**Background**

Harbour, fish-farm and survey crews inspect nets, moorings, hulls and intakes from small boats. They need a compact underwater inspection vehicle (ROV) with its own battery, camera and light, steered over a tether and launched by one person. We build underwater instruments in a small workshop and plan 150 vehicles a year.

**Goals**

- Work at 100 m depth, sealed to IP 68.
- Be driven ahead, sideways and up, and turned about all three axes, even with any one drive dead.
- Make 1 m/s ahead in still water.
- Survey for 1.5 hours at a mean draw of 100 W, and sustain 890 W when needed.
- Let the pilot look 20° above and below level without tilting the vehicle, in dark water.
- Allow a battery change on deck without undoing a cable or opening the control electronics to spray.
- Rise unaided in sea water if power fails, and be adjustable for fresh water.

**Constraints**

- Size at most 720 × 540 × 210 mm, to fit our transport case; mass at most 10 kg.
- Supply 14.8 V nominal, to suit our chargers.
- Recovery pull of 500 N on the tether's bridle, whose two legs end in shackles with 6 mm pins.
- Handling knocks of 8 g on the battery.
- Blade tips guarded all round against nets and hands.
- Our control software runs on an 85 × 56 mm computer card. Our bought cable fittings have M10 threads.
- Works cost at most EUR 4,500.
- A mould tool is bought only for a part needed at least 500 times a year. We stock no carbon-fibre sheet.

The designer's answer:

**What the water asks**

At 100 m the pressure is 1.0 MPa. If the vehicle's whole front, about 0.48 × 0.18 m, were solid with a drag coefficient of 1, 1 m/s would cost ½ × 1025 × 0.086 × 1² = 44 N. I aim for twice that, because a tether drags too.

**Keeping spray off the electronics**

1. *Two housings in line.* The front one holds camera and control, the rear one the battery, so a battery change opens only the rear.
   - One long housing saves two closures but exposes the electronics.
   - Stacked, two 144 mm tubes stand 288 mm high, over the 210 limit.
   - Side by side they are 288 mm wide. The upright thrusters beside them reach 128 mm beyond a tube on each side, which makes 544 mm against 540.
   - In line, a 77 mm gap between the end plates shelters fittings and spare cable.

**Six directions with a drive dead**

2. *Eight thrusters.* Six can give six directions, but none is spare. Four level units give surge, sway and yaw; four upright ones give heave, roll and pitch. In each set any three still control all three motions.
3. *Level units at 40° to the keel.* Each gives 35 N ahead and an estimated 26 N astern. Running ahead, two turn forwards and two in reverse: 2 × (35 + 26) × cos 40° = 93 N. At 45° it would be 86 N. Both figures are for ducts without guards.

**Motors that may flood**

4. *Flooded direct-drive outrunners.* Dry motors need eight shaft seals that slide under 10 bar, which add cost and wear. Here the windings are coated and the shaft runs in water-lubricated polymer sleeves.
   - Ideal power for 35 N is 35^1.5 / √(2 × 1025 × 0.0032) = 81 W, or 0.17 N m at 4,500 rpm. The motor is rated at 0.3 N m and peaks at 0.38, which leaves room for blade losses.
   - Thrust on the grooved sleeve flange is 35 / 33 mm² = 1.1 MPa. At 1.4 m/s that is a PV of 1.5, against 3 allowed.
5. *Ducts.* An 80 mm duct guards the 71 mm propeller with about 1 mm at the tips. Hub and arms are moulded with it, so no screws show on the duct's outside.
   - Open mouths would let a finger reach the blades. Two rings moulded with the duct leave slots of 8 mm at most in the inlet, 20 mm before the blades. A tail guard, which the tail cone holds on the other rim, leaves 6 mm, 11 mm behind them. ISO 13857 asks for 20 and 10 mm.
   - Rings and guard cover about a sixth and a fifth of the water's way and cost an estimated 0.55 of the jet's energy. At the same power the thrust falls to 1.55^(−2/3) = 0.75, which leaves 70 of the 93 N.

**Holding out 10 bar**

6. *Tubes* of 6061 are bored to a 2 mm wall. The 205 mm one buckles at 2.42 × 69,000 × (2/142)^2.5 / (0.92 × 1.39) = 3.1 MPa. Each end has a plug with two O-rings and three lock screws.
7. *Cable plate*, 6 mm. Sixteen fittings leave it about 180 MPa at its narrowest bridge, against a yield of 240. At 5 mm that would be about 260.
8. *Stern closure* is a 2.5 mm dome. A flat disc stressed to 90 MPa would be 7 mm thick and twice as heavy.

**A frame that takes the tether's pull**

9. *Two laminate rails a side*, 3 mm above and 6 mm below, 25 mm apart. Where blocks tie them, they are up to 29 times as stiff as one 9 mm rail. Phenolic laminate is the stiff, corrosion-free sheet we can cut without carbon.
10. *Tether ears on the lower rails* keep the pull off housings and hatch. At the narrowest section, beside a saddle, it is 250 / 63 mm² = 4 MPa.
11. *Two-deck corner arms.* Thrust acts 121 mm from the root: 35 × 0.121 = 4.2 N m. Two pins 21 mm apart take it at 200 N each; clearance bolts alone would rely on friction.
12. *Upright thrusters slide out sideways* on their brackets once four screws are out.

**60 A sustained, 128 A for a moment**

13. *Pack* of 14.8 V and 12 Ah, then a 150 A fuse and solid-state relay. Eight thrusters peak at 8 × 16 = 128 A; software holds the mean to 60 A. Each thruster has its own 20 A fuse, so a fault stops only one.
14. *Heat goes into the wet flanges.* The relay loses 0.002 × 60² = 7 W through an aluminium bar. Eight stock speed controllers, cheaper than our own, stand in an aluminium comb with two legs.
15. *Battery links are potted at both ends.* No wet contact carries 128 A, but the housings stay joined.

**Seeing up and down**

16. *The camera tilts 35° each way* on a micro servo. The 28 g camera, at most 21 mm off the axis, needs 0.006 N m; the servo is rated at 0.07. A flat acrylic window is simpler to make than a dome, but bends 35° in air to 25° in water. A lamp ring surrounds it.

**Cables**

Thruster leads are clipped beside each thruster and end at the cable plate. Those of the corner thrusters lie in open rebates of the saddles, those of the upright ones run outside the rails. Spare length loops in the gap. The two main cores in the front housing run together and cross, to spare the compass.

**Making**

- Moulded: ducts, tail guards and both cones (1,200 a year each), propellers (600 of each hand), all above the 500 that a tool requires. The duct parts at its throat, has 0.6° draft and needs one slide for its pad.
- Routed: laminate rails and plates, acetal lower arms, HDPE saddles. The outlines are flat, with rounded inner corners.
- Milled: acetal end blocks and brackets, HDPE corner blocks, aluminium comb and relay bar.
- Turned: motor parts, plugs, end plates, window, port ring. The shaft is also ground. The tubes are sawn from stock and bored.
- Laser-cut: straps and fin, then bent; tray, gate, cone rings, stainless trim plates, front disc, bezel gasket.
- Printed: bezel, camera parts, battery cradle and lid, at only 150 a year each.
- Bought: stators and magnets, sleeves, seals, fittings, pack, relay, speed controllers, computer, modem, camera, servo, lamp.
- Power and controller boards are four-layer FR4.

**Assembly and service**

1. Build the motors, fit them in their ducts, add propellers, tail guards and cones.
2. Build bow, cable plate, tray and camera head; leave the front core open.
3. Build and close the battery housing.
4. Stack the frame on its lower arms; slide in the upright thrusters; bolt on the trim plates.
5. Lower in the battery housing and the open front core, joined by their links. Lay and wire the leads.
6. Slide the front tube and bow over the core, lock them, and draw down the straps.
7. Vacuum-test, check thrust directions, trim in a tank.

For a battery change: open the vent, remove three lock screws, pull the stern cap, undo the gate's two screws and slide out the pack, which unplugs itself.

**Check against the brief**

- 100 m, IP 68: calculated to hold 1.0 MPa; to be tested under pressure. The tubes buckle at 3.1 MPa, the cable plate is stressed to 180 of 240, and the 10 mm window to 1.24 × (35.5/10)² = 16 of acrylic's 70.
- Six directions with one drive dead: met, as any three of each four suffice, with less thrust.
- 1 m/s: 70 N estimated with the guards against 44 N, short of the 88 N I aim for; to be tested. The tether's drag has to be worked out first: above the 26 N left, guard rings must be thinner or motors stronger.
- 1.5 hours: met, 14.8 × 12 / 100 = 1.8 hours.
- 890 W: supplied, 60 × 14.8 = 888 W, for about 12 minutes a charge. That the speed controllers stay cool enough isn't shown: their losses have to be worked out, and temperatures to be tested.
- View of 20°: met, 25°; cropping at the picture's edge to be tested. Light: fitted, 6.7 W; its reach in dark water is to be tested.
- Battery change: met, but the lowest lock screw faces the deck, so the vehicle has to be tipped to reach it until that screw is moved up the tube's side.
- Rising unaided: about 60 g light in sea water by estimate; to be tested. Fresh water takes about 220 g of lift; three plates off each stack return 6 × 29 = 174 g, which leaves it about 14 g light. More can come off.
- Size: met, 640 × 476 × 182 mm against 720 × 540 × 210.
- Mass: summed piece by piece, with cables and trim plates, it comes to about 9 kg against 10; to be weighed.
- 14.8 V supply: met, four cells of 3.7 V in series.
- Tether pull: met, 4 MPa in the rails when pulled astern; pulled straight up, each ear bends to 250 × 10 / 162 mm³ = 15 MPa. The laminate bears about 55 in tension and 100 in bending. The 6 mm pins fit the ears' 6.5 mm holes.
- 8 g on the battery: 56 MPa in the gate, against a yield of at least 160; the printed cradle is to be tested.
- Guarded tips: met against hands, as the slots keep fingers off the blades; not met against nets. A taut net lies on the guards, but loose twine thinner than a slot can still be drawn in. A finer mesh costs more thrust, so before release a trial has to settle how fine it must be and what thrust is left. The model does not have this mesh yet.
- Computer card: met, 85 × 56 mm. M10 fittings: met except on the battery links, which need four M16 elbows; the buyer has yet to be asked about these.
- Cost: not costed. Flooded motors, one duct tool for eight units and stock speed controllers serve it. Before release, parts, work and the tools' share have to be summed against EUR 4,500, duct guards included.

Weak spots: the centre of gravity lies only about 6 mm under the centre of buoyancy, so moving one trim plate pitches the vehicle about 10°. Lightened for fresh water, it hangs bow-up by an estimated 8°. Finer trim needs 2 mm plates, which have still to be drawn. At 60 A the main current disturbs the compass and must be corrected by software.

design.py (build123d, millimetres) builds the pieces and their assembly, and ends with product, the parts list, where each made piece names the folder of its shop programs. Its other words: bodies: what moves as one, the first standing still; joins: how the copies of a body hold; joints: a tree, each at 0 in the pose drawn; cables: drawn only; order: each copy with the way it comes from, and how far; show: about six seconds of the product at work; yearly: how many are made in a year; spec: the ratings, loads, sizes and flows of such a product; drives: what moves each axis; balances: it walks, flies, swims or balances. Part 1 of 4:

FILE: design.py
"""Twin-hull ROV with eight ducted thrusters. The bow points to -y, port is +x.

Heights of frame and housings are counted from the housings' axis, which lies AXIS_Z above the floor.
"""
from math import asin, atan2, cos, degrees, hypot, pi, radians, sin, sqrt, tan

from build123d import *


CUT = Mode.SUBTRACT
ON = (Align.CENTER, Align.CENTER, Align.MIN)
PITCH = {2: 0.4, 2.5: 0.45, 3: 0.5, 4: 0.7, 5: 0.8, 10: 1.5, 16: 1.5}
CLEAR = {2: 2.4, 2.5: 2.9, 3: 3.4, 4: 4.5, 5: 5.5, 10: 10.2, 16: 16.2}
SIDES = (1, -1)  # port, starboard


def polar(r, angle):
    return r * cos(radians(angle)), r * sin(radians(angle))


# ---- Thruster: z along the shaft toward the tail cone, the mounting pad toward +x
DUCT_R, DUCT_END, THROAT_R, MOUTH_R = 40, 22.5, 36.3, 37.5
PARTING_Z = -13  # throat, top of the hub and the mould's parting
DUCT_DRAFT, SEAM_STEP = 0.6, 0.2  # the seam round the duct is a step at the parting
BAND_W, BAND_Y, BAND_R = 11, 38.95, 40.4
HOOK_W, HOOK_PLAY, LIP_Y, LIP_H = 6, 0.25, 37.15, 0.6  # the lip stands 0.35 inside the duct's mouth
RAMP_L, LUG_Y, LUG_H = 4.4, 36.95, 2.6  # the hook's lead-in, which is also its thumb tab, and the lug inside the other mouth
# Finger guards: the inlet's rings leave slots of 8 at most, 20 before the blades, and the lead's boot drops in past them; the tail guard leaves 6, 11 behind the blades
INLET_RINGS, INLET_RING_W, INLET_RING_H = (24.8, 30.8), 1.4, 7
GUARD_T, GUARD_RINGS, SPOKE_W = 2.5, [(22.8, 24.2), (30, 31.4), (37.2, 38.8)], 1.4
GUARD_SPOKES = [(30, 0), (150, 0), (210, 0), (330, 0), (90, 4), (90, -4), (270, 4), (270, -4)]  # angle, and shift to one side
PAD_Z, PAD_X, PAD_PITCH, PAD_BOSS_D = -6, 44, 16, 8  # four M3 inserts
INSERT_D, INSERT_DEPTH = 4, 5
GUSSET_T, GUSSET_ANGLE = 1.6, 42  # two ribs on each side blend the pad into the duct, up to this angle
FLASH_W, FLASH_H = 0.6, 0.15  # the seam along the duct, opposite the pad
HUB_R, HUB_Z, HUB_WALL, PILOT_D = 17, -31, 2, 11
HUB_ARMS = (45, 135, 225, 315)
FLUTE_R, FLUTE_W, FLUTE_L = 15.5, 4.6, 12  # a flute in the hub, behind each screw of the nose cone
PROP_FLUTE_R, PROP_FLUTE_L = 16.3, 6  # and a shallower one behind each screw of the propeller
SCREW_R = 11  # two M3 at each end of the motor
LEAD_D, LEAD_Z = 5, -28
CONE_R, RING_T, RING_BORE, CONE_TIP, CONE_WALL, POINT_R = 17.5, 3, 14, 52, 2, 3
NOSE_Z, NOSE_SEAT = HUB_Z - RING_T, -38  # from this seat the motor screws end inside the motor base, clear of the coated windings
BOSS_CORE_R, BOSS_CORE_DEPTH = 14, 1  # outboard of the screw heads the nose cone's bosses are cored against sink
PROP_R, PROP_PITCH, BLADES, BLADE_Z = 35.5, 56, 3, 6
BLADE_ROWS = [(14, 17, 2.8), (20, 19, 2.4), (26, 23, 2), (31, 24, 1.7), (36.5, 15, 1.4)]  # radius, chord, thickness
BLADE_EDGE = 1
THRUST = 35  # newtons at full power without the guards, which leave about 26; the loads keep the higher figure
PROP_HUB = (-11.5, 0, 26.5)  # skirt, widest line, top
TAIL_GAP = 2.5  # a bump on the tail cone doesn't close it
TAIL_Z = PROP_HUB[2] + RING_T + TAIL_GAP
# air leaves the rotor through four vents in its base and in the propeller, then through the ring and the tail cone's tip
VENT_D, VENTS, TIP_VENT_D, TIP_VENT_X = 3, [polar(6, 45 + 90 * k) for k in range(4)], 1.5, 2.2
# The three splices are potted in a pocket of the motor base and in a block of resin under it, which is keyed into the hub's floor.
# A boot of the same casting holds the jacket straight for 14.5 mm, under 1.5 mm of resin
POT_R, POT_W, POT_DEPTH, POT_ARC, POT_Z, POT_PLAY = 10, 6, 4.5, 76, -20, 0.3
JACKET_END, BOOT_D, BOOT_L, BOOT_ANGLE = (10.5, 0, -15), 8, 14.5, 50
BOOT_WAY = Vector(sin(radians(BOOT_ANGLE)), 0, -cos(radians(BOOT_ANGLE)))
# a P-clip on the thruster's block or bracket grips each lead, so that no pull or flutter reaches the boot
P_WALL, P_WIDTH, P_REACH, P_PILOT = 1.2, 8, 7, 2.3
P_RISE = LEAD_D / 2 + P_WALL
# Flooded outrunner 2418, nine teeth and twelve magnets
BASE_D, BASE_TOP, STATOR_Z, STATOR_L, STATOR_D, STATOR_BORE, POST_TOP = 29, -7, -4, 18, 24, 8, 16.75
SLEEVE_D, SLEEVE_L, SLEEVE_FLANGE, SLEEVE_PRESS = 5.5, 6, (9.5, 0.75), 0.06
SLEEVE_BORE = 4.02 + SLEEVE_PRESS  # as sold; pressed in, it closes to 4.02 and leaves the shaft 0.07
ROTOR_D, ROTOR_BORE, ROTOR_TOP, ROTOR_SHOULDER, ROTOR_UNDER, CAN_Z = 30, 28, 24.5, 22.5, 18.5, -5.5
END_FLOAT = 0.1
ROTOR_BOSS = POST_TOP + SLEEVE_FLANGE[1] + END_FLOAT
BASE_Z = PARTING_Z - HUB_WALL
COLLAR_D, COLLAR_BORE, COLLAR_L = 8, 4, 5
COLLAR_Z = BASE_Z - SLEEVE_FLANGE[1] - END_FLOAT - COLLAR_L
SET_Z = COLLAR_Z + COLLAR_L / 2
SHAFT_D, SHAFT_Z, SEAT_D, SEAT_BORE, NECK_D, NECK_W = 3.95, -22, 3.02, 3, 3.3, 3
# the rotor base sits between the shaft's shoulder and an E-clip DIN 6799 2.3, which takes the reverse thrust
CLIP_D, CLIP_BORE, CLIP_T, CLIP_W, CLIP_ROOM, CLIP_FLOOR = 6, 2.3, 0.6, 0.65, 16, 22.5
CLIP_Z = CLIP_FLOOR + 0.05

# ---- Housings: an end's z points out of the tube from its end face, its y up
HULL_R, TUBE_WALL, BORE_R, SEAL_R = 72, 3, 70, 69.5
FRONT_TUBE, REAR_TUBE = (-222, -17), (71, 255)
RELIEF_R, RELIEF_L, LEAD_IN_L = 70.3, 7, 3  # the rings pass lock holes and notches in this wider mouth, unsqueezed
PLUG_R, STEP_R, PLUG_L, PLUG_BORE_R = 69.45, 70.2, 25, 64.5  # the step fills the mouth under the lock screws
LAND, CAP_LAND, CAP_LAND_R = 10, 8.5, 59
SEAL_BORE, SEAL_CORD, GROOVE_W, GROOVE_R, GROOVES = 130, 3.5, 4.8, 66.65, (-10.5, -17)  # the rings are stretched 2.5% and squeezed 17%
LOCK_Z, LOCK_ANGLES = -4.5, (215, 270, 325)  # below the frame, where a key reaches them
PRY_W, PRY_DEPTH, PRY_ANGLE = 12, 2.5, 45  # two opposite slots in each tube end: a blade, twisted there, walks the plug out
KEY_D, KEY_L, KEY_SLOT, KEY_MOUTH, KEY_DEPTH, KEY_TAPER = 3, 6, 3.2, 8.2, 6.4, 60  # a tapered notch steers the stern cap's pin
DOME_R, DOME_RISE, DOME_WALL, PULL_D, PULL_L, PULL_HOLE = 58, 38, 2.5, 16, 12, 4.2  # the stern cap, and the post by which a 4 mm bar pulls it
PLATE_R, PLATE_T, PLATE_PLAY, PLATE_CHAMFER, FLANGE_BORE_R = 62, 5, 0.15, 0.4, 51
CABLE_PLATE_T = 6  # sixteen holes weaken this plate
FACE_CORD, FACE_GROOVE = 2, (2.7, 1.5)  # width, depth
PLATE_SEAL_R, PLATE_BOLT_R, ROD_R = 53.5, 58.5, 57.5
PLATE_BOLTS = [polar(PLATE_BOLT_R, 40 + 60 * k) for k in range(6)]  # clear of the elbows, so that a driver reaches them
RODS = [polar(ROD_R, a) for a in (30, 150, 210, 330)]
FITTING_R, INNER_R, FITTING_IN = 41, 18, 13  # M10 fittings: their two circles, and their length from the plate's face
POLE_R, POLES = 38.5, ("plus", "minus")  # the battery's two M16 elbows; on both plates plus is the lower, so that like poles face each other
# x and z of the fittings on the front housing's end plate
FRONT_PORTS = {**{name: polar(FITTING_R, 90 + 30 * k) for k, name in enumerate(("tether", "vent", "V2", "V4", "H2", "H4", "H3", "V3", "V1"))},
               **{name: polar(INNER_R, 35 + 72 * k) for k, name in enumerate(("whip", "signal", "depth", "lamp", "H1"))}}
REAR_PORTS = {name: polar(FITTING_R, angle) for name, angle in (("signal", -11), ("switch", 101), ("vent", 131))}
FRONT_POLES, REAR_POLES = [{name: polar(POLE_R, angle) for name, angle in zip(POLES, angles)} for angles in ((13, 56), (24, 66))]
ELBOW_OUT, ELBOW_UP = 18, 25
POLE_OUT, POLE_UP, POLE_IN, POLE_HEAD, POLE_LEAN = 16, 28, 13, (24, 4), {"plus": 0, "minus": 10}
MAIN_D, PAIR_D = 7, 4.5  # thin-walled cores: one of 16 mm2, and two of 1.5 mm2; a motor's lead and tail have three of 1.3 mm2
LEAD_END = 6  # a lead runs on through its fitting's seal; it is drawn as two that end in the fitting
CAP_RIM, CAP_FACE, CAP_INNER, VIEW_R = 4, 7, -2, 31
WINDOW_R, WINDOW_T, WINDOW_Z, WINDOW_PLAY, WINDOW_SEAL_R = 40, 10, 2, 0.25, 35.5
PORT_R, PORT_TOP, PORT_LIP_R, PORT_BOLT_R = 52, 14, 33, 46
PORT_BOLTS = [polar(PORT_BOLT_R, 30 + 60 * k) for k in range(6)]
GASKET_T, GASKET_BORE_R = 1, 34.5  # a pad under the bezel; it seals nothing
BEZEL_R, BEZEL_Z, BEZEL_TOP, BEZEL_BORE_R, BEZEL_MOUTH_R = 50, PORT_TOP + GASKET_T, 23, 35.5, 40
LAMP_R, LAMP_W, LAMP_T = 44, 3.6, 2.5
TAB_W, TAB_R, TAB_SCREW_Y, TAB_SCREW_Z, TAB_DIMPLE = 21, 54.5, 6.5, 10.5, (2.5, 1)
CAP_SEAM_W, CAP_SEAM_DEPTH = 1, 0.4  # a seam runs from each tab screw out across the front cap
NUB_Y, LAMP_LEAD_SLOPE = -54, 16
# each housing has an anode; the masked seats of its screws bond tube, flange and plate to it
ANODE_AT, ANODE_Z = polar(63, -60), 4.5
FIN_T, FIN_H, FIN_L = 2.5, 83, 40

# ---- Frame
BOW_Y, STERN_Y = -228, 246
MID_Y, HALF_L = (BOW_Y + STERN_Y) / 2, (STERN_Y - BOW_Y) / 2
RAIL_IN, RAIL_OUT, RAIL_T, BOLT_X = 73, 100, 3, 85
LOWER_T = 6
DECK_Z, RAIL_GAP = 9, 25  # the deck's underside, and the room below it
DECK_TOP, LOWER_TOP = DECK_Z + RAIL_T, DECK_Z - RAIL_GAP
LOWER_Z, FRAME_Z = LOWER_TOP - LOWER_T, DECK_Z - RAIL_GAP / 2
SPARE_HOLES, SPARE_D = (-182, -165, -110, -2, 13, 28, 43, 58, 73, 172), 5
STRAP_Y, STRAP_W, STRAP_T, STRAP_TIP, STRAP_FLAT = (-142, -31, 96, 199), 26, 2.5, 98, 3
LINER_T, SEAT_R = 1.5, 73.1  # the liners are squeezed to 1.1
# The strap's feet stand clear of the deck, on sponge pads, so that its bolts draw it onto the tube: 1.2 mm of take-up, and 0.9 the other way.
# At 150 N a bolt, two straps hold a housing with about 500 N
TAKE_UP, FOOT_PAD_D, FOOT_PAD_T = 2, 18, 3
STRAP_Z = DECK_TOP + TAKE_UP
BUMPER, BUMPER_ANGLE = (12, 2.5, 13), 49  # on the bow strap's port shoulder: width, height, arc
SADDLE_T, SADDLE_R, SADDLE_FOOT, FOOT_W = 12, 79.5, 80, 50
SADDLE_WINDOWS, SADDLE_WINDOW_D = [(s * 88, -1) for s in SIDES], 11  # the strap bolts show through the saddles' ends
# the tether's bridle is shackled to an ear on each lower rail, so that its pull goes straight into the frame
EAR_L, EAR_HOLE, EAR_CORNER, TETHER_PULL = 23, 6.5, 10, 500
TOW_EYE = ((RAIL_IN + RAIL_OUT) / 2, STERN_Y + 10)
# Two stacks, about as far ahead of the centre of buoyancy as astern of it, trim the vehicle level and 1% light in sea water.
# Three plates come off each for fresh water, and each further pair frees 58 g of payload
WEIGHT_T, WEIGHTS, WEIGHT_HOLES = 4, (9, 5), [(s * 23, -74.5) for s in SIDES]
AXIS_Z = SADDLE_FOOT
WAY_X, WAY_Z, WAY_BACK, WAY_FLOOR = 76.3, (-3.5, 3), 79.5, -8  # the leads are laid into open rebates beside the tubes
ROOT_L, ROOT_BOLTS, SPACER_W, SPACER_X = 37, (11, 29), 30, 89
RECESS, LAMP_WAY_D = (21, 16, 5), 6  # the hollow in the corner spacer's end, and the groove in its side
ARM_T, ARM_TIP_W, ARM_TIP_OFF, ARM_BOLTS = 5, 44, 54, (74, 83)  # offsets from the duct's axis
LAP_T = 2  # the arm plate runs on under the deck as a tongue, which both root bolts clamp
# grooved pins in the lower arm take the thrust's moment at both of its ends; shorter ones in the lower rail locate saddles and brackets
PIN_D, PIN_L, FRAME_PIN_L, PIN_HOLE, PIN_X, ROOT_PINS, TIP_PIN = 4, 16, 10, 4.2, 94, (10, 31), 60
H_X, H_Y, H_Z, H_ANGLE = 193, 276, -6.5, 40  # H_Y from the frame's middle
BLOCK_W, BLOCK_END, KNUCKLE_D, KNUCKLE_CHAMFER, PAD_GRIP = 26, 89, 32, 1.5, 6
V_X, V_Y, V_Z = 160, (-112, 98), FRAME_Z - PAD_Z
V_BOLTS, V_LEAD, V_PLATE, V_PLATE_T = (20, 35), (106, 29), (12, 58), 2  # y from the duct's axis
# With its four screws out, a bracket slides outboard with its thruster: the rail's two pins run in a groove that is open inboard
V_PIN_Y, V_PIN_X, V_GROOVE_DEPTH, V_PLAY, V_LEAD_IN = sum(V_BOLTS) / 2, (84, PIN_X), 4.5, 0.1, 0.8
BLOCK_CLIP_X = 66
WHIP_ANGLE, WHIP_H, WHIP_STUD = 52, 40, 2

# ---- Tray in the front housing
ROD_L, ROD_STUD, DISC_T, DISC_R, TRAY_T, TRAY_TOP, TRAY_HALF = 140, 4.5, 3, 69.2, 2, -5, 62
FLANGE_Y = FRONT_TUBE[1] - LAND
FRONT_DISC_Y = FLANGE_Y - ROD_L  # its aft face
TRAY_Y = (FRONT_DISC_Y, -70)
TRAY_Z = TRAY_TOP - TRAY_T
TONGUE_X, TONGUE_W = 56, 8
ESC_PITCH, ESC, ESC_Y = 11, (5.8, 32, 17), -89
ESC_X = [(k - 3.5) * ESC_PITCH for k in range(8)]
# the speed controllers' comb stands on two legs, which are screwed to the flange with thermal paste: about 1.8 K/W to the water
SPREADER, SPREADER_FLOOR, SPREADER_SLOT, SPREADER_BOLT_X = (104, 30, 11), 5, 6, 47
LEG_W, LEG_H, LEG_GRIP, LEG_FILLET = 10, 22, 30, 5.5
LEG_SCREWS = [(s * (SPREADER[0] + LEG_W) / 2, 8) for s in SIDES]
CLINCH_D, BOARD_T = 4.2, 1.6
POWER_SIZE, POWER_Y, POWER_Z = (100, 58), -136, TRAY_Z + 8
POWER_HOLES = [(s * x, y) for s in SIDES for x, y in ((46, 4), (46, -24.5), (20, 1.5))]
POWER_AT = {"outlets": 22.5, "fuses": 12.5, "plus": (-9, 1.5), "minus": (9, 1.5), "control": (-34, -22.5), "lamp": (35, -24.5)}
TERMINAL_PITCH, TERMINAL_HOLE = 3.5, 1.5  # the battery's two press-fit screw terminals have sixteen pins each
# Raspberry Pi 4 outline and its HAT outline, with M2.5 holes 58 by 49
PI_SIZE, HAT_SIZE, PI_CORNER, PI_T, HAT_GAP = (85, 56), (65, 56), (13, -71.5), 1.5, 12
PI_HOLES = [(x, y) for x in (3.5, 61.5) for y in (3.5, 52.5)]
HAT_AT = {"signals": [(5 + 8 * (k % 2), 13 + 8.5 * (k // 2)) for k in range(8)], "power": (47, 5), "modem": (34, 5), "depth": (22, 5), "servo": (59, 14),
          "signal": (59, 26), "leak": (59, 38), "compass": (21.5, 16)}
USB_AT, USB_MOUTH, LAN_AT, LAN_MOUTH, SOCKET_FACE = (27, 13), (12, 4.5, 8), (46, 8), (11.7, 8, 12), 86  # y and z on the computer; width, height, depth
MODEM_SIZE, MODEM_AT = (30, 40), (33, -130)
MODEM_HOLES = [(s * 12, t * 17) for s in SIDES for t in SIDES]
TILT_Y, TILT_RANGE = -195, 35
SERVO_X, SERVO_CASE, SERVO_MID, SERVO_HOLES, SERVO_FLANGE = 25, (22.8, 12.2, 26.5), -5.4, 28, (8, 10.5)  # MG90S case
BRACKET_BOLTS = [(30, 17), (47, -18)]
CAMERA_SIZE, CAMERA_HOLES, CAMERA_BACK = 32, 28, 8
# the compass stands on two nylon posts in the bow, low and to starboard: farthest from the main current and from the servo's magnet
COMPASS_AT, COMPASS_SIZE, COMPASS_HOLES, COMPASS_POST = (-48.5, -10), (14, 24), [(0, s * 8.5) for s in SIDES], 40
COMPASS_POSTS = [(COMPASS_AT[0] + x, COMPASS_AT[1] + z) for x, z in COMPASS_HOLES]

# ---- Battery housing
# twelve 21700 cells, three wide, two high and two long, take 64.2 x 141 x 42.8; links, wrap and the protection board at the aft end take the rest
PACK, PACK_Z, CELL_R, PACK_NOSE, CRADLE_WALL, CRADLE_RING_T = (68, 156, 45), -33, 11, 3, 2.5, 4
CRADLE_Y = REAR_TUBE[0] + LAND
# With the stern cap pulled and the gate off, the pack slides out aft, and so unplugs itself; the gate's foam is squeezed from 3 to 2
PACK_PLAY, CRADLE_LEAD_IN, FOAM_T, FOAM_GAP, GATE, GATE_BOSS_D = 0.5, 1.2, 3, 2, (90, 24, 2), 8
GATE_SCREWS = [(s * 40, PACK_Z) for s in SIDES]
PACK_Y = CRADLE_Y + CRADLE_RING_T + PACK[1] / 2
GATE_Y = PACK_Y + PACK[1] / 2 + FOAM_GAP
FOOT_Y, FOOT_T, PROBE_Z = 208, 3, -63.5
LID_Z, LID_T, LID_PAD = PACK_Z + PACK[2] / 2 + PACK_PLAY, 2.5, 9
LID_W, LID_Y, LID_SCREWS = 90, (138, 220), [(s * 38.5, y) for s in SIDES for y in (157, 203)]
HOOP_Y, HOOP_T, HOOP_W = 198, 3, 6  # the lid's hoop and the cradle's foot keep the pack's free end in the middle of the tube
CRADLE_SCREWS, CRADLE_TOPS = [RODS[0], *RODS[2:]], (36, -4)  # the cradle's ring ends at these heights; to starboard, the relay's sink stands above it
# the bought units on the lid: x and y of each one's middle, and its case
POLE_X, POLE_H, POLE_D, POLE_L, LUG_OUT = {"plus": 25, "minus": 7}, 9, 6, 13.5, 5
UNIT_AT = {"socket": (sum(POLE_X.values()) / 2, 214), "sensor": (POLE_X["plus"], 192), "fuse": (POLE_X["plus"], 146), "coil fuse": (-24, 186)}
UNIT_CASE = {"socket": (34, 24, 18), "sensor": (22, 8, 20), "fuse": (24, 72, 20), "relay": (46, 36, 20), "coil fuse": (24, 12, 18)}
# The live pack has the female contacts, 3.5 deep in an insulating nose; the vehicle's pins stand in a hood that takes this nose.
HOOD_WALL, HOOD_DEPTH, NOSE_PLAY, CONTACT_RECESS = 1.5, 14, 0.3, 3.5
CONTACT_D, CONTACT_L = 9, UNIT_CASE["socket"][1] - HOOD_DEPTH
SIGNAL_PIN_D, SIGNAL_PIN_L, SIGNAL_BODY_D, SIGNAL_PITCH = 1.5, 10, 2.5, 8  # for the thermistor
HOOD_FLOOR_Y = UNIT_AT["socket"][1] + UNIT_CASE["socket"][1] / 2 - HOOD_DEPTH
PACK_PLUG_Y = HOOD_FLOOR_Y + HOOD_DEPTH + 1.5  # the plug's shoulder; the pack seats on the cradle before this meets the socket
# The relay lies on a bar that stands on the wet flange, both with thermal paste: about 1.3 K/W to the water.
# At 2 milliohms it loses 7 W at 60 A and 33 W at 128 A, and stays 10 and 43 K over the water.
SINK, SINK_R, SINK_ANGLE, SINK_PITCH = (10, 35, 65), 56.5, 19, 22
SINK_SCREWS = [RODS[1], LEG_SCREWS[1]]


def profile(points):
    """A closed outline of (radius, z) points, ready to revolve about z."""
    with BuildSketch(Plane.XZ) as outline:
        with BuildLine():
            Polyline(*points, close=True)
        make_face()
    return outline.sketch


def rounded(points):
    """A flat outline from (x, y) or (x, y, corner radius) points."""
    with BuildSketch() as outline:
        with BuildLine():
            Polyline(*[p[:2] for p in points], close=True)
        make_face()
        for x, y, r in (p for p in points if len(p) == 3):
            fillet(outline.vertices().sort_by_distance((x, y, 0))[0], r)
    return outline.sketch


def drum(d, z0, z1, mode=Mode.ADD, at=((0, 0),)):
    """Upright cylinders from z0 to z1 in the part that is being built."""
    with Locations(*[(x, y, z0) for x, y in at]):
        Cylinder(d / 2, z1 - z0, align=ON, mode=mode)


def slab(x, y, z, mode=Mode.ADD):
    """A box between two values on each axis."""
    with Locations((sum(x) / 2, sum(y) / 2, sum(z) / 2)):
        Box(abs(x[1] - x[0]), abs(y[1] - y[0]), abs(z[1] - z[0]), mode=mode)


def bores(places, d, depth):
    """Holes that go into the part from each place, against its z."""
    with Locations(*places):
        Cylinder(d / 2, depth, align=(Align.CENTER, Align.CENTER, Align.MAX), mode=CUT)


def tapped(places, d, depth):
    """Blind threads, with the tap drill two pitches deeper."""
    bores(places, d, depth)
    bores(places, d - PITCH[d], depth + 2 * PITCH[d])


def facing(origin, way):
    return Plane(origin=origin, z_dir=way).location


def radial(r, angle, z):
    return facing((*polar(r, angle), z), (*polar(1, angle), 0))


def face_groove(r, z):
    """The groove of a face O-ring, in a face at z that looks up."""
    w, depth = FACE_GROOVE
    return profile([(r - w / 2, z), (r + w / 2, z), (r + w / 2, z - depth), (r - w / 2, z - depth)])


# ======== Thruster
def drafted(r, z):
    """A radius that falls away from the duct's parting line."""
    return r - abs(z - PARTING_Z) * tan(radians(DUCT_DRAFT))


PAD_HOLES = [(s * PAD_PITCH / 2, PAD_Z + t * PAD_PITCH / 2) for s in SIDES for t in SIDES]
PAD_EDGE = (PAD_PITCH + PAD_BOSS_D) / 2 - 0.5
GUSSET = [(PAD_X - 0.3, PAD_EDGE), polar(DUCT_R - 0.5, GUSSET_ANGLE), polar(MOUTH_R + 0.8, GUSSET_ANGLE - 3), polar(MOUTH_R + 0.8, GUSSET_ANGLE - 13), (MOUTH_R - 0.5, PAD_EDGE)]
MOTOR_SCREWS = [(0, s * SCREW_R) for s in SIDES]


def splice_pocket(play=0):
    with BuildSketch(Plane.XY.offset(PARTING_Z)) as pocket:
        SlotArc(Edge.make_circle(POT_R, start_angle=-POT_ARC / 2, end_angle=POT_ARC / 2), POT_W + 2 * play)
    return pocket.sketch


def flutes(r, z, length, way):
    """The room of two round-ended flutes in a hub, down to radius r, from its end at z."""
    with BuildPart() as room:
        for side in SIDES:
            with BuildSketch(Plane((0, side * r, z), (0, side * 0.02, way), (0, side, -0.02 * way))):
                with BuildLine():
                    Polyline((length, FLUTE_W / 2 - 0.2), (0, FLUTE_W / 2), (0, -FLUTE_W / 2), (length, 0.2 - FLUTE_W / 2))
                    ThreePointArc((length, 0.2 - FLUTE_W / 2), (length + FLUTE_W / 2 - 0.3, 0), (length, FLUTE_W / 2 - 0.2))
                make_face()
            extrude(amount=3, dir=(0, side, 0))
    return room.part


def make_duct():
    with BuildPart() as duct:
        with BuildSketch(Plane.YZ.offset(PAD_X)):
            with Locations((0, PAD_Z)):
                Rectangle(PAD_PITCH + 2, PAD_PITCH + 2)
            with Locations(*PAD_HOLES):
                Circle(PAD_BOSS_D / 2)
        extrude(amount=-6.8, taper=-1)
        with BuildSketch(Plane.YZ.offset(PAD_X)):
            with Locations((0, PAD_Z)):
                Rectangle(PAD_PITCH - 2, PAD_PITCH - 2)
            with Locations(*PAD_HOLES):
                Circle(PAD_BOSS_D / 2, mode=CUT)
        extrude(amount=-6.8, taper=1, mode=CUT)
        for z in {z for _, z in PAD_HOLES}:
            for side in SIDES:
                with BuildSketch(Plane.XY.offset(z)):
                    Polygon(*[(x, side * y) for x, y in GUSSET[::side]], align=None)
                extrude(amount=GUSSET_T / 2, both=True)
        with BuildSketch(Plane.XZ) as nozzle:
            with BuildLine():
                Polyline((MOUTH_R, DUCT_END), (drafted(DUCT_R, DUCT_END), DUCT_END), (DUCT_R, PARTING_Z), (DUCT_R - SEAM_STEP, PARTING_Z),
                         (drafted(DUCT_R - SEAM_STEP, -DUCT_END), -DUCT_END), (MOUTH_R, -DUCT_END))
                ThreePointArc((MOUTH_R, -DUCT_END), (THROAT_R + 0.4, -18), (THROAT_R, PARTING_Z))
                Line((THROAT_R, PARTING_Z), (THROAT_R + 0.3, 14))
                ThreePointArc((THROAT_R + 0.3, 14), (THROAT_R + 0.6, 18.5), (MOUTH_R, DUCT_END))
            make_face()
            fillet([v for v in nozzle.vertices() if abs(v.Y) > DUCT_END - 0.1], 0.5)
        revolve(axis=Axis.Z)
        with BuildSketch(Plane.XZ):
            Polygon((1.2 - DUCT_R, 1 - DUCT_END), *[(-FLASH_H - drafted(DUCT_R, z), z) for z in (1 - DUCT_END, PARTING_Z, DUCT_END - 1)], (1.2 - DUCT_R, DUCT_END - 1), align=None)
        extrude(amount=FLASH_W / 2, both=True)
        # grooves for the tail cone's bands
        for side in SIDES:
            for z in (-DUCT_END - 1, PARTING_Z, DUCT_END + 1):
                lean = 1 - drafted(1, z)
                with BuildSketch(Plane.XY.offset(z)):
                    with Locations((0, side * (BAND_Y + 1.95))):
                        Rectangle(BAND_W + 0.2 + 2 * lean, 4 + 2 * lean)
            loft(ruled=True, mode=CUT)
        # hub and its four arms; they are one with the duct, which has no screws outside
        revolve(profile([(PILOT_D / 2, PARTING_Z), (HUB_R, PARTING_Z), (HUB_R - 0.3, HUB_Z), (HUB_R - HUB_WALL, HUB_Z),
                         (HUB_R - HUB_WALL - 0.3, BASE_Z), (PILOT_D / 2, BASE_Z)]), Axis.Z)
        for angle in HUB_ARMS:
            for r, low in ((HUB_R - 1, HUB_Z + 3), (MOUTH_R + 0.3, -DUCT_END + 2)):
                thin = 1.4 - (PARTING_Z - low) * 0.02
                with BuildSketch(Plane((*polar(r, angle), 0), (*polar(1, angle + 90), 0), (*polar(1, angle), 0))):
                    Polygon((-1.4, PARTING_Z), (-thin, low), (thin, low), (1.4, PARTING_Z), align=None)
            loft(ruled=True)
        # the inlet's finger guard
        for r in INLET_RINGS:
            low, lean = PARTING_Z - INLET_RING_H, INLET_RING_H * tan(radians(DUCT_DRAFT))
            revolve(profile([(r, PARTING_Z), (r + lean, low), (r + INLET_RING_W - lean, low), (r + INLET_RING_W, PARTING_Z)]), Axis.Z)
        with BuildSketch(Plane.XY.offset(HUB_Z)):
            with Locations(*[(0, s * (SCREW_R + 0.9)) for s in SIDES]):
                RectangleRounded(6.4, 8.2, 1.5)
        extrude(amount=BASE_Z - HUB_Z + 0.5, taper=-1)
        with Locations(*[(x, y, HUB_Z) for x, y in MOTOR_SCREWS]):
            Cone(CLEAR[3] / 2 + 0.3, CLEAR[3] / 2, PARTING_Z - HUB_Z, align=ON, mode=CUT)
        add(flutes(FLUTE_R, HUB_Z, FLUTE_L, 1), mode=CUT)
        # the motor drops in with its potted lead: the block of resin into a window in the hub's floor, the boot into a slot toward the pad
        extrude(splice_pocket(POT_PLAY), HUB_WALL + 0.5, dir=(0, 0, -1), mode=CUT)
        with BuildSketch(Plane.YZ.offset(POT_R)):
            slot = BOOT_D / 2 + POT_PLAY
            Polygon((-slot - 0.3, HUB_Z), (slot + 0.3, HUB_Z), (slot, PARTING_Z), (-slot, PARTING_Z), align=None)
        extrude(amount=HUB_R + 1 - POT_R, mode=CUT)
        bores([facing((PAD_X, y, z), (1, 0, 0)) for y, z in PAD_HOLES], INSERT_D, INSERT_DEPTH)
    return duct.part


def ogive(base, tip, inset=0):
    """Half the section of a cone from z = base to tip, less inset all round."""
    r, way = CONE_R - inset, 1 if tip > base else -1
    h = abs(tip - base) - 1.15 * inset
    with BuildSketch(Plane.XZ) as half:
        with BuildLine():
            point = [(x, base + way * (h - POINT_R + z)) for x, z in (polar(POINT_R, a) for a in (46, 68))]
            ThreePointArc((r, base), (0.75 * r, base + way * 0.5 * h), point[0])
            ThreePointArc(*point, (0, base + way * h))
            Polyline((0, base + way * h), (0, base), (r, base))
        make_face()
    return half.sketch


def make_nose_cone():
    with BuildPart() as cone:
        revolve(ogive(NOSE_Z, -CONE_TIP), Axis.Z)
        with BuildPart(mode=CUT):
            revolve(ogive(NOSE_Z, -CONE_TIP, CONE_WALL), Axis.Z)
            with BuildSketch(Plane.XY.offset(NOSE_Z)):
                with Locations(*[(0, s * (SCREW_R + 4)) for s in SIDES]):
                    SlotCenterToCenter(8, 8.8, rotation=90)
            extrude(amount=-CONE_TIP - NOSE_Z, taper=-1, mode=CUT)
        with BuildPart(mode=CUT):
            revolve(ogive(NOSE_Z, -CONE_TIP, CONE_WALL), Axis.Z)
            drum(2 * CONE_R, NOSE_Z - BOSS_CORE_DEPTH, NOSE_Z, Mode.INTERSECT)
            drum(2 * BOSS_CORE_R, NOSE_SEAT, NOSE_Z, CUT)
        with BuildSketch(Plane.XY.offset(NOSE_SEAT)):
            with Locations(*MOTOR_SCREWS):
                Circle(2.9)
        extrude(amount=-CONE_TIP - NOSE_SEAT, taper=-1, mode=CUT)
        drum(CLEAR[3], NOSE_SEAT, NOSE_Z, CUT, MOTOR_SCREWS)
    return cone.part


def make_tail_cone():
    with BuildPart() as cone:
        # a band lies in the duct's groove, and its head holds the tail guard on one rim
        seat = DUCT_END + GUARD_T
        hook, top = -DUCT_END - HOOK_PLAY, seat + 2.2
        with BuildSketch(Plane.YZ):
            Polygon((BAND_Y, seat), (BAND_Y, hook), (BAND_R + 1, hook), (BAND_R + 1, seat + 0.4), (BAND_Y, top), (MOUTH_R - 0.5, top), (MOUTH_R - 0.5, seat), align=None)
        extrude(amount=BAND_W / 2, both=True, taper=DUCT_DRAFT)
        with BuildSketch(Plane.YZ):
            # the hook rides over that rim on its ramp, wraps the other and clicks into the mouth, until a thumb lifts it
            Polygon((BAND_Y + 0.2, hook + 1), (BAND_Y + 0.2, hook), (LIP_Y + LIP_H, hook), (LIP_Y, hook + LIP_H), (LIP_Y - 0.3, hook + LIP_H), (LIP_Y - 0.7, hook),
                    (LIP_Y - 0.7, hook - 0.4), (BAND_Y, hook - RAMP_L), (BAND_R - 0.2, hook - RAMP_L), (BAND_R - 0.2, hook + 1), align=None)
            # a lug inside the mouth keeps the strut from spreading
            Polygon((MOUTH_R, top - 0.2), (LUG_Y - 1.8, top - 0.2), (LUG_Y - 1.8, DUCT_END - LUG_H), (LUG_Y - 1, DUCT_END - LUG_H), (LUG_Y, DUCT_END - 0.9),
                    (LUG_Y, seat + 0.2), (MOUTH_R, seat + 0.2), align=None)
        extrude(amount=HOOK_W / 2, both=True, taper=DUCT_DRAFT)
        drum(2 * BAND_R, -DUCT_R, DUCT_R, Mode.INTERSECT)
        root, foot = Vector(0, 13.5, TAIL_Z + 6), Vector(0, MOUTH_R + 0.6, seat + 2)
        with BuildSketch(Plane(root, (1, 0, 0), foot - root)):
            Ellipse(2.7, 1.7)
        extrude(amount=(foot - root).length)
        mirror(about=Plane.XZ)
        revolve(ogive(TAIL_Z, CONE_TIP), Axis.Z)
        revolve(ogive(TAIL_Z, CONE_TIP, CONE_WALL), Axis.Z, mode=CUT)
        drum(TIP_VENT_D, CONE_TIP - 3 * CONE_WALL, CONE_TIP, CUT, [(TIP_VENT_X, 0)])
    return cone.part


def make_tail_guard():
    """It lies on the duct's rim, under the tail cone's bands. A pair of spokes flanks each of the cone's lugs, so that it can't turn."""
    lean, half = GUARD_T * tan(radians(DUCT_DRAFT)), SPOKE_W / 2
    start, end = GUARD_RINGS[0][0] + 0.7, GUARD_RINGS[-1][1] - 0.8
    with BuildPart() as guard:
        for r0, r1 in GUARD_RINGS:
            revolve(profile([(r0, 0), (r1, 0), (r1 - lean, GUARD_T), (r0 + lean, GUARD_T)]), Axis.Z)
        for angle, shift in GUARD_SPOKES:
            with BuildSketch(Plane((*polar(start, angle), 0), (*polar(1, angle + 90), 0), (*polar(1, angle), 0))):
                Polygon((shift - half, 0), (shift + half, 0), (shift + half - lean, GUARD_T), (shift - half + lean, GUARD_T), align=None)
            extrude(amount=end - start)
    return guard.part


def make_cone_ring():
    with BuildPart() as ring:
        drum(2 * CONE_R, 0, RING_T)
        drum(RING_BORE, 0, RING_T, CUT)
        drum(CLEAR[3], 0, RING_T, CUT, MOTOR_SCREWS)
    return ring.part


def blade_rise(r, y, hand):
    """Height of a blade's chord line at radius r, y to one side."""
    return BLADE_Z + hand * y * PROP_PITCH / (2 * pi * max(r, HUB_R))


def propeller(hand):
    skirt, widest, top = PROP_HUB
    with BuildPart() as blade:
        for r, chord, thick in BLADE_ROWS:
            a, b = [Vector(y, blade_rise(r, y, hand)) for y in (-chord / 2, chord / 2)]
            edge, belly = Vector(0, BLADE_EDGE / 2), Vector(0, thick / 2)
            with BuildSketch(Plane.YZ.offset(r)):
                with BuildLine():
                    ThreePointArc(a + edge, (a + b) / 2 + belly, b + edge)
                    Line(b + edge, b - edge)
                    ThreePointArc(b - edge, (a + b) / 2 - belly, a - edge)
                    Line(a - edge, a + edge)
                make_face()
        loft()
        drum(2 * PROP_R, skirt, top, Mode.INTERSECT)
    with BuildPart() as prop:
        revolve(profile([(0, skirt), (HUB_R + 0.3, skirt), (HUB_R + 0.5, widest), (HUB_R, top), (0, top)]), Axis.Z)
        with PolarLocations(0, BLADES):
            add(blade.part)
        revolve(profile([(0, skirt), (ROTOR_D / 2 + 0.8, skirt), (ROTOR_D / 2 + 0.15, ROTOR_TOP), (0, ROTOR_TOP)]), Axis.Z, mode=CUT)
        drum(CLEAR[3], ROTOR_TOP, top, CUT, MOTOR_SCREWS)
        drum(VENT_D, ROTOR_TOP, top, CUT, VENTS)
        add(flutes(PROP_FLUTE_R, top, PROP_FLUTE_L, -1), mode=CUT)
    return prop.part


def make_right_propeller():
    return propeller(1)


def make_left_propeller():
    return propeller(-1)


# turned outlines as (radius, z), from the free end toward the largest diameter
POST_R = (STATOR_BORE - 0.04) / 2
BASE_POST = [(POST_R - 0.4, POST_TOP), (POST_R, POST_TOP - 0.4), (POST_R, STATOR_Z), (6, STATOR_Z), (6, BASE_TOP),
             (BASE_D / 2 - 0.3, BASE_TOP), (BASE_D / 2, BASE_TOP - 0.3), (BASE_D / 2, PARTING_Z)]
BASE_PILOT = [(PILOT_D / 2 - 0.5, BASE_Z), (PILOT_D / 2 - 0.1, BASE_Z + 0.4), (PILOT_D / 2 - 0.1, PARTING_Z)]
SPIGOT_R = (ROTOR_BORE - 0.05) / 2
ROTOR_SPIGOT = [(4, ROTOR_BOSS), (4, ROTOR_UNDER), (SPIGOT_R - 0.4, ROTOR_UNDER), (SPIGOT_R, ROTOR_UNDER + 0.4),
                (SPIGOT_R, ROTOR_SHOULDER), (ROTOR_D / 2, ROTOR_SHOULDER), (ROTOR_D / 2, ROTOR_TOP - 0.4)]
SHAFT_SEAT = [(SEAT_D / 2 - 0.2, ROTOR_TOP - 0.2), (SEAT_D / 2, ROTOR_TOP - 0.6), (SEAT_D / 2, ROTOR_BOSS), (SHAFT_D / 2, ROTOR_BOSS)]
SHAFT_TAIL = [(SHAFT_D / 2 - 0.4, SHAFT_Z), (SHAFT_D / 2, SHAFT_Z + 0.4)]
SHAFT_GROOVES = [(NECK_D, SET_Z - NECK_W / 2, NECK_W), (CLIP_BORE, CLIP_Z, CLIP_W)]  # for the collar's set screw, and for the clip
LEAD_IN = 0.3


def make_motor_base():
    r = SLEEVE_D / 2
    with BuildPart() as base:
        revolve(profile([*BASE_POST, *BASE_PILOT[::-1], (r + LEAD_IN, BASE_Z), (r, BASE_Z + LEAD_IN), (r, POST_TOP - LEAD_IN), (r + LEAD_IN, POST_TOP)]), Axis.Z)
        drum(3, PARTING_Z, BASE_TOP, CUT, MOTOR_SCREWS)
        extrude(splice_pocket(), POT_DEPTH, dir=(0, 0, 1), mode=CUT)
        drum(LEAD_D, PARTING_Z, BASE_TOP, CUT, [(POT_R, 0)])
    return base.part


def make_potting():
    """Cast in a split mould on the motor base: the boot, the block round the splices, and the hole up to the coated windings."""
    boot = facing(JACKET_END, BOOT_WAY)
    with BuildPart() as resin:
        with Locations(boot):
            Cylinder(BOOT_D / 2, BOOT_L, align=ON)
        split(bisect_by=Plane.XY.offset(PARTING_Z), keep=Keep.BOTTOM)
        extrude(Pos(0, 0, POT_DEPTH) * splice_pocket(), PARTING_Z + POT_DEPTH - POT_Z, dir=(0, 0, -1))
        drum(LEAD_D, PARTING_Z, STATOR_Z - 2.5, at=[(POT_R, 0)])
        with Locations(boot):
            Cylinder(LEAD_D / 2, BOOT_L, align=ON, mode=CUT)
    return resin.part


def make_lead_clip():
    """Drawn shut. Its screw lies on z, and the lead runs along y."""
    with BuildPart() as clip:
        with BuildSketch(Plane.XZ):
            with Locations((P_REACH, P_RISE)):
                Circle(P_RISE)
            with Locations((-3, 0)):
                Rectangle(P_REACH + 3, 2 * P_WALL, align=Align.MIN)
            with Locations((P_REACH, P_RISE)):
                Circle(LEAD_D / 2, mode=CUT)
        extrude(amount=P_WIDTH / 2, both=True)
        drum(3.2, 0, 2 * P_WALL, CUT)
    return clip.part


def make_rotor_base():
    r = SEAT_BORE / 2
    with BuildPart() as base:
        revolve(profile([*ROTOR_SPIGOT, (ROTOR_D / 2 - 0.4, ROTOR_TOP), (r, ROTOR_TOP), (r, ROTOR_BOSS + 0.2), (r + 0.2, ROTOR_BOSS)]), Axis.Z)
        drum(CLIP_ROOM, CLIP_FLOOR, ROTOR_TOP, CUT)
        drum(3, ROTOR_UNDER, ROTOR_TOP, CUT, MOTOR_SCREWS)
        drum(VENT_D, ROTOR_UNDER, CLIP_FLOOR, CUT, VENTS)
    return base.part


def make_shaft():
    with BuildPart() as shaft:
        revolve(profile([(0, SHAFT_SEAT[0][1]), *SHAFT_SEAT, *SHAFT_TAIL[::-1], (0, SHAFT_Z)]), Axis.Z)
        for d, low, width in SHAFT_GROOVES:
            revolve(profile([(d / 2, low), (SHAFT_D, low), (SHAFT_D, low + width), (d / 2, low + width)]), Axis.Z, mode=CUT)
    return shaft.part


def make_shaft_clip():
    with BuildPart() as clip:
        drum(CLIP_D, 0, CLIP_T)
        drum(CLIP_BORE, 0, CLIP_T, CUT)
        slab((-CLIP_D, 0), (-0.97, 0.97), (0, CLIP_T), CUT)
    return clip.part


def make_stator():
    with BuildPart() as stator:
        with BuildSketch(Plane.XY.offset(STATOR_Z)):
            Circle(STATOR_D / 2)
            Circle(STATOR_D / 2 - 1, mode=CUT)
            with PolarLocations(STATOR_D / 2, 9, 20):
                Rectangle(4, 1.6, mode=CUT)
            with PolarLocations(8.5, 9):
                Rectangle(6, 2.2)
            Circle(6.2)
            Circle(STATOR_BORE / 2, mode=CUT)
        extrude(amount=STATOR_L)
        with BuildSketch(Plane.XY.offset(STATOR_Z - 2.5)):
            with PolarLocations(8.6, 9):
                Rectangle(4, 4.4)
        extrude(amount=STATOR_L + 5)
        revolve(profile([(0, STATOR_Z), (STATOR_BORE / 2 + 0.4, STATOR_Z), (STATOR_BORE / 2, STATOR_Z + 0.4), (0, STATOR_Z + 0.4)]), Axis.Z, mode=CUT)
    return stator.part


def make_magnet_ring():
    with BuildPart() as ring:
        drum(ROTOR_D, CAN_Z, ROTOR_SHOULDER)
        drum(ROTOR_BORE, CAN_Z, ROTOR_SHOULDER, CUT)
        chamfer(ring.faces().sort_by(Axis.Z)[-1].inner_wires()[0].edges(), 0.3)
        with BuildSketch(Plane.XY.offset(STATOR_Z)):
            with PolarLocations(STATOR_D / 2 + 1.4, 12):
                Rectangle(2, 5)
        extrude(amount=STATOR_L)
    return ring.part


def make_sleeve():
    with BuildPart() as sleeve:
        drum(SLEEVE_FLANGE[0], 0, SLEEVE_FLANGE[1])
        drum(SLEEVE_D + SLEEVE_PRESS, SLEEVE_FLANGE[1] - SLEEVE_L, 0)
        drum(SLEEVE_BORE, -SLEEVE_L, SLEEVE_L, CUT)
        with PolarLocations(SLEEVE_D / 2, 3):  # water grooves in the thrust face
            with Locations((0, 0, SLEEVE_FLANGE[1])):
                Box(SLEEVE_D, 0.8, 0.5, mode=CUT)
    return sleeve.part


def make_collar():
    with BuildPart() as collar:
        drum(COLLAR_D, 0, COLLAR_L)
        drum(COLLAR_BORE, 0, COLLAR_L, CUT)
        bores([radial(COLLAR_D / 2, 180, COLLAR_L / 2)], 2.5, COLLAR_D / 2)
    return collar.part


# ======== Housings
TUBE_MOUTH = [(RELIEF_R + 0.3, 0), (RELIEF_R, -0.6), (RELIEF_R, -RELIEF_L), (SEAL_R, -RELIEF_L - LEAD_IN_L), (SEAL_R, -PLUG_L), (BORE_R, -PLUG_L - 2)]
PLUG = [(PLUG_R - 0.7, -PLUG_L), (PLUG_R, -PLUG_L + 2), (PLUG_R, -RELIEF_L - 2.4), (STEP_R, -RELIEF_L + 0.2), (STEP_R, 0), (HULL_R, 0)]
PLUG_BORE = [(PLUG_BORE_R + 0.5, -PLUG_L), (PLUG_BORE_R, -PLUG_L + 0.5)]
FLANGE_INSIDE = [*PLUG_BORE, (PLUG_BORE_R, -LAND), (FLANGE_BORE_R, -LAND), (FLANGE_BORE_R, 0)]
FLANGE_RECESS = [(PLATE_R + PLATE_PLAY + 0.5, PLATE_T), (PLATE_R + PLATE_PLAY, PLATE_T - 0.5), (PLATE_R + PLATE_PLAY, 0)]
FLANGE_EDGE = [(HULL_R - 0.8, PLATE_T), (HULL_R, PLATE_T - 0.8)]
CAP_BORE = [*PLUG_BORE, (PLUG_BORE_R, -CAP_LAND), (CAP_LAND_R, -CAP_LAND)]
CAP_INSIDE = [*CAP_BORE, (CAP_LAND_R, CAP_INNER), (VIEW_R, CAP_INNER), (VIEW_R, WINDOW_Z)]
CAP_POCKET = [(WINDOW_R + WINDOW_PLAY + 0.5, CAP_FACE), (WINDOW_R + WINDOW_PLAY, CAP_FACE - 0.5), (WINDOW_R + WINDOW_PLAY, WINDOW_Z)]
CAP_CONE = [(PORT_R + 1, CAP_FACE), (HULL_R - 0.6, CAP_RIM), (HULL_R, CAP_RIM - 0.6)]
PORT_INSIDE = [(WINDOW_R + WINDOW_PLAY + 0.5, CAP_FACE), (WINDOW_R + WINDOW_PLAY, CAP_FACE + 0.5),
               (WINDOW_R + WINDOW_PLAY, WINDOW_Z + WINDOW_T), (PORT_LIP_R, WINDOW_Z + WINDOW_T), (PORT_LIP_R, PORT_TOP)]
PORT_SEAT_Z, HEAD_ROOM = PORT_TOP - 3.3, 6
LOCKS = [radial(HULL_R, a, LOCK_Z) for a in LOCK_ANGLES]
LOCK_THREADS = [radial(STEP_R, a, LOCK_Z) for a in LOCK_ANGLES]
LOCK_DEPTH, BLIND, PORT_THREAD = 7, 6, 5.2  # depths of M3 threads

INNER_THREADS = [facing((x, y, -LAND), (0, 0, -1)) for x, y in RODS + LEG_SCREWS]
KEY = radial(HULL_R, 90, LOCK_Z)
TAB_SCREWS = [facing((s * TAB_R, t * TAB_SCREW_Y, TAB_SCREW_Z), (s, 0, 0)) for s in SIDES for t in SIDES]
TAB_DEPTH = 9
LAMP_LEAD = facing((0, -LAMP_R, BEZEL_TOP - LAMP_T - 1.2), (0, *polar(1, 180 + LAMP_LEAD_SLOPE)))  # from under the lamp out through the nub


def tube(length, pry_angle):
    with BuildPart() as part:
        revolve(profile([(HULL_R, 0), *TUBE_MOUTH, *[(r, -length - z) for r, z in TUBE_MOUTH[::-1]], (HULL_R, -length)]), Axis.Z)
        bores([radial(HULL_R + 1, a, z) for a in LOCK_ANGLES for z in (LOCK_Z, -length - LOCK_Z)], CLEAR[3], TUBE_WALL + 2)
        with Locations(*[Pos(0, 0, z) * Rot(0, 0, pry_angle) for z in (0, -length)]):
            Box(3 * HULL_R, PRY_W, 2 * PRY_DEPTH, mode=CUT)
    return part.part


def make_front_tube():
    return tube(FRONT_TUBE[1] - FRONT_TUBE[0], PRY_ANGLE)


def make_rear_tube():
    taper = (KEY_MOUTH - KEY_SLOT) / 2 / tan(radians(KEY_TAPER / 2))
    with BuildPart() as part:
        add(tube(REAR_TUBE[1] - REAR_TUBE[0], -PRY_ANGLE))
        with BuildSketch(Plane.XZ):
            Polygon(*[(s * w / 2, z) for s in SIDES for w, z in ((KEY_SLOT, -KEY_DEPTH), (KEY_SLOT, -taper), (KEY_MOUTH, 0))[::s]], align=None)
        extrude(amount=-HULL_R - 1, mode=CUT)
    return part.part


def plug_features():
    """Two O-ring grooves and three lock threads, the same on each plug."""
    for z in GROOVES:
        revolve(profile([(GROOVE_R, z), (HULL_R, z), (HULL_R, z - GROOVE_W), (GROOVE_R, z - GROOVE_W)]), Axis.Z, mode=CUT)
    tapped(LOCK_THREADS, 3, LOCK_DEPTH)


def make_flange():
    with BuildPart() as flange:
        revolve(profile([*PLUG, *FLANGE_EDGE[::-1], *FLANGE_RECESS, *FLANGE_INSIDE[::-1]]), Axis.Z)
        plug_features()
        revolve(face_groove(PLATE_SEAL_R, 0), Axis.Z, mode=CUT)
        tapped([Pos(x, y, 0) for x, y in PLATE_BOLTS], 3, BLIND)
        tapped(INNER_THREADS, 3, BLIND)
    return flange.part


def on_cone(x, y):
    """The height of the front cap's face."""
    (r0, z0), (r1, z1) = CAP_CONE[:2]
    return z0 + (hypot(x, y) - r0) * (z1 - z0) / (r1 - r0)


CAP_SEAMS = [[(s * x, t * TAB_SCREW_Y, on_cone(x, TAB_SCREW_Y) - CAP_SEAM_DEPTH) for x in (TAB_R, HULL_R + 1)] for s in SIDES for t in SIDES]


def make_front_cap():
    with BuildPart() as cap:
        revolve(profile([*PLUG, *CAP_CONE[::-1], *CAP_POCKET, *CAP_INSIDE[::-1]]), Axis.Z)
        plug_features()
        revolve(face_groove(WINDOW_SEAL_R, WINDOW_Z), Axis.Z, mode=CUT)
        tapped([Pos(x, y, CAP_FACE) for x, y in PORT_BOLTS], 3, PORT_THREAD)
        drum(HEAD_ROOM, ANODE_Z, CAP_FACE, CUT, [ANODE_AT])
        tapped([Pos(*ANODE_AT, ANODE_Z)], 3, BLIND)
        for (x0, y, z0), (x1, _, z1) in CAP_SEAMS:
            with BuildSketch(Plane.XZ.offset(-y)):
                Polygon((x0, z0), (x1, z1), (x1, CAP_FACE), (x0, CAP_FACE), align=None)
            extrude(amount=CAP_SEAM_W / 2, both=True, mode=CUT)
            drum(CAP_SEAM_W, z0, CAP_FACE, CUT, [(x0, y)])
    return cap.part


SPHERE_R = (DOME_R ** 2 + DOME_RISE ** 2) / (2 * DOME_RISE)
DOME_TOP = PLATE_T + DOME_RISE
PULL_TOP, DOME_FLOOR_R = DOME_TOP + PULL_L, 12.5
PULL_MOUTH = facing((PULL_D / 2, 0, PULL_TOP - PULL_L / 2), (1, 0, 0))
FIN_BOLTS, STERN_ANODE = [polar(64.5, a) for a in (70, 110)], polar(64.5, 300)
STERN_THREADS = [Pos(x, y, PLATE_T) for x, y in [*FIN_BOLTS, STERN_ANODE]]


def on_dome(r, inset=0):
    return r, DOME_TOP - SPHERE_R + sqrt((SPHERE_R - inset) ** 2 - r ** 2)


PULL_POST = [(PULL_D / 2 - 2, PULL_TOP), (PULL_D / 2, PULL_TOP - 2), on_dome(PULL_D / 2)]
DOME_INSIDE = [on_dome(r, DOME_WALL) for r in (CAP_LAND_R, DOME_FLOOR_R)]


def make_stern_cap():
    """The battery hatch. Its dome buoys the pack; the hole in its post takes a bar to pull it by, and is too small for the tether's shackle."""
    with BuildPart() as cap:
        with BuildSketch(Plane.XZ):
            with BuildLine():
                Polyline(DOME_INSIDE[0], *CAP_BORE[::-1], *PLUG, *FLANGE_EDGE[::-1], (DOME_R, PLATE_T))
                ThreePointArc((DOME_R, PLATE_T), on_dome(DOME_R / 2), PULL_POST[-1])
                Polyline(*PULL_POST[::-1], (0, PULL_TOP), (0, DOME_INSIDE[1][1]), DOME_INSIDE[1])
                ThreePointArc(DOME_INSIDE[1], on_dome(DOME_R / 2, DOME_WALL), DOME_INSIDE[0])
            make_face()
        revolve(axis=Axis.Z)
        plug_features()
        tapped(STERN_THREADS, 3, LOCK_DEPTH)
        bores([KEY], KEY_D, KEY_L)
        bores([PULL_MOUTH], PULL_HOLE, PULL_D)
    return cap.part


def end_plate(holes, t=PLATE_T):
    with BuildPart() as plate:
        drum(2 * PLATE_R, 0, t)
        chamfer(plate.edges().filter_by(GeomType.CIRCLE), PLATE_CHAMFER)
        drum(CLEAR[3], 0, t, CUT, PLATE_BOLTS)
        for size, at in holes.items():
            drum(CLEAR[size], 0, t, CUT, at)
    return plate.part


CABLE_PLATE_HOLES = {size: [(-x, z) for x, z in ports.values()] for size, ports in ((10, FRONT_PORTS), (16, FRONT_POLES))}  # this plate looks aft
BATTERY_PLATE_HOLES = {10: list(REAR_PORTS.values()), 16: list(REAR_POLES.values())}


def make_cable_plate():
    return end_plate(CABLE_PLATE_HOLES, CABLE_PLATE_T)


def make_battery_plate():
    return end_plate(BATTERY_PLATE_HOLES)


def make_window():
    with BuildPart() as window:
        drum(2 * WINDOW_R, 0, WINDOW_T)
        chamfer(window.edges().filter_by(GeomType.CIRCLE), PLATE_CHAMFER)
    return window.part


def make_port_ring():
    with BuildPart() as ring:
        revolve(profile([*PORT_INSIDE, (PORT_R - 0.5, PORT_TOP), (PORT_R, PORT_TOP - 0.5), (PORT_R, CAP_FACE)]), Axis.Z)
        drum(CLEAR[3], CAP_FACE, PORT_TOP, CUT, PORT_BOLTS)
        drum(HEAD_ROOM, PORT_SEAT_Z, PORT_TOP, CUT, PORT_BOLTS)
        tapped(TAB_SCREWS, 2, TAB_DEPTH)
    return ring.part


def make_bezel_gasket():
    with BuildPart() as gasket:
        drum(2 * BEZEL_R + 1, 0, GASKET_T)
        drum(2 * GASKET_BORE_R, 0, GASKET_T, CUT)
    return gasket.part


def make_bezel():
    with BuildPart() as bezel:
        with BuildSketch(Plane.XZ) as rim:
            Polygon((BEZEL_BORE_R, BEZEL_Z), (BEZEL_R, BEZEL_Z), (BEZEL_R, BEZEL_TOP), (BEZEL_MOUTH_R, BEZEL_TOP), (BEZEL_BORE_R, BEZEL_Z + 1.5), align=None)
            fillet(rim.vertices().group_by(Axis.Y)[-1], 1.8)
        revolve(axis=Axis.Z)
        with BuildPart() as tabs:
            for side in SIDES:
                slab((side * (BEZEL_R - 3), side * TAB_R), (-TAB_W / 2, TAB_W / 2), (CAP_FACE + 0.6, BEZEL_TOP - 1))
            fillet(tabs.edges().filter_by(Axis.Y).group_by(Axis.Z)[-1], 2)
            drum(2 * PORT_R + 0.3, CAP_FACE, BEZEL_Z, CUT)
        bores(TAB_SCREWS, CLEAR[2], 4)
        bores([Pos(s * (BEZEL_R + TAB_DIMPLE[0] / 2 + 0.3), TAB_SCREW_Y, BEZEL_TOP - 1) for s in SIDES], *TAB_DIMPLE)
        # the nub under the rim lets the lamp's lead out
        with BuildPart() as nub:
            slab((-4, 4), (NUB_Y - 4, -BEZEL_R + 3), (BEZEL_Z, BEZEL_TOP - 1))
            fillet(nub.edges().filter_by(Axis.Z).group_by(Axis.Y)[0], 3.5)
        bores([LAMP_LEAD * Pos(0, 0, 20)], 3.6, 20.5)
        r0, r1 = LAMP_R - LAMP_W / 2 - 0.3, LAMP_R + LAMP_W / 2 + 0.3
        revolve(profile([(r0, BEZEL_TOP), (r1, BEZEL_TOP), (r1, BEZEL_TOP - LAMP_T), (r0, BEZEL_TOP - LAMP_T)]), Axis.Z, mode=CUT)
    return bezel.part


def make_lamp_ring():
    with BuildPart() as lamp:
        drum(2 * LAMP_R + LAMP_W, 0, LAMP_T)
        drum(2 * LAMP_R - LAMP_W, 0, LAMP_T, CUT)
    return lamp.part


def make_anode():
    with BuildPart() as pin:
        drum(5.5, 0, 15)
        chamfer(pin.edges().sort_by(Axis.Z)[-1], 0.6)
        drum(3, -4.5, 0)
    return pin.part


def make_label():
    with BuildPart() as label:
        revolve(profile([(HULL_R, 0), (HULL_R + 0.2, 0), (HULL_R + 0.2, 34), (HULL_R, 34)]), Axis.Z, 32)
    return label.part


FIN_LOW, FIN_BEND = HULL_R + 1, -1.5 * FIN_T  # the bend begins at this x
FIN_X, FIN_Y = FIN_BOLTS[0][0] + 6, FIN_BOLTS[0][1]
# the foot lies on the stern cap's rim, round its dome; the blade, as (z, y), reaches forward over the tube
FIN_FOOT = [(FIN_BEND, FIN_H), (-12, FIN_H, 2), (-FIN_X, FIN_Y + 5, 5), (-FIN_X, FIN_Y - 7.5, 3), (-12, DOME_R + 0.6, 20), (12, DOME_R + 0.6, 20), (FIN_X, FIN_Y - 7.5, 3),
            (FIN_X, FIN_Y + 5.5, 5), (FIN_BEND - 2, FIN_LOW - 4.5, 2), (FIN_BEND - 2, FIN_LOW, 1.5), (FIN_BEND, FIN_LOW)]
FIN_BLADE = [(PLATE_T - FIN_T, FIN_LOW), (PLATE_T - FIN_L, FIN_LOW, 1.5), (PLATE_T - FIN_L, FIN_LOW + 4, 1.5), (PLATE_T - FIN_T, FIN_H)]
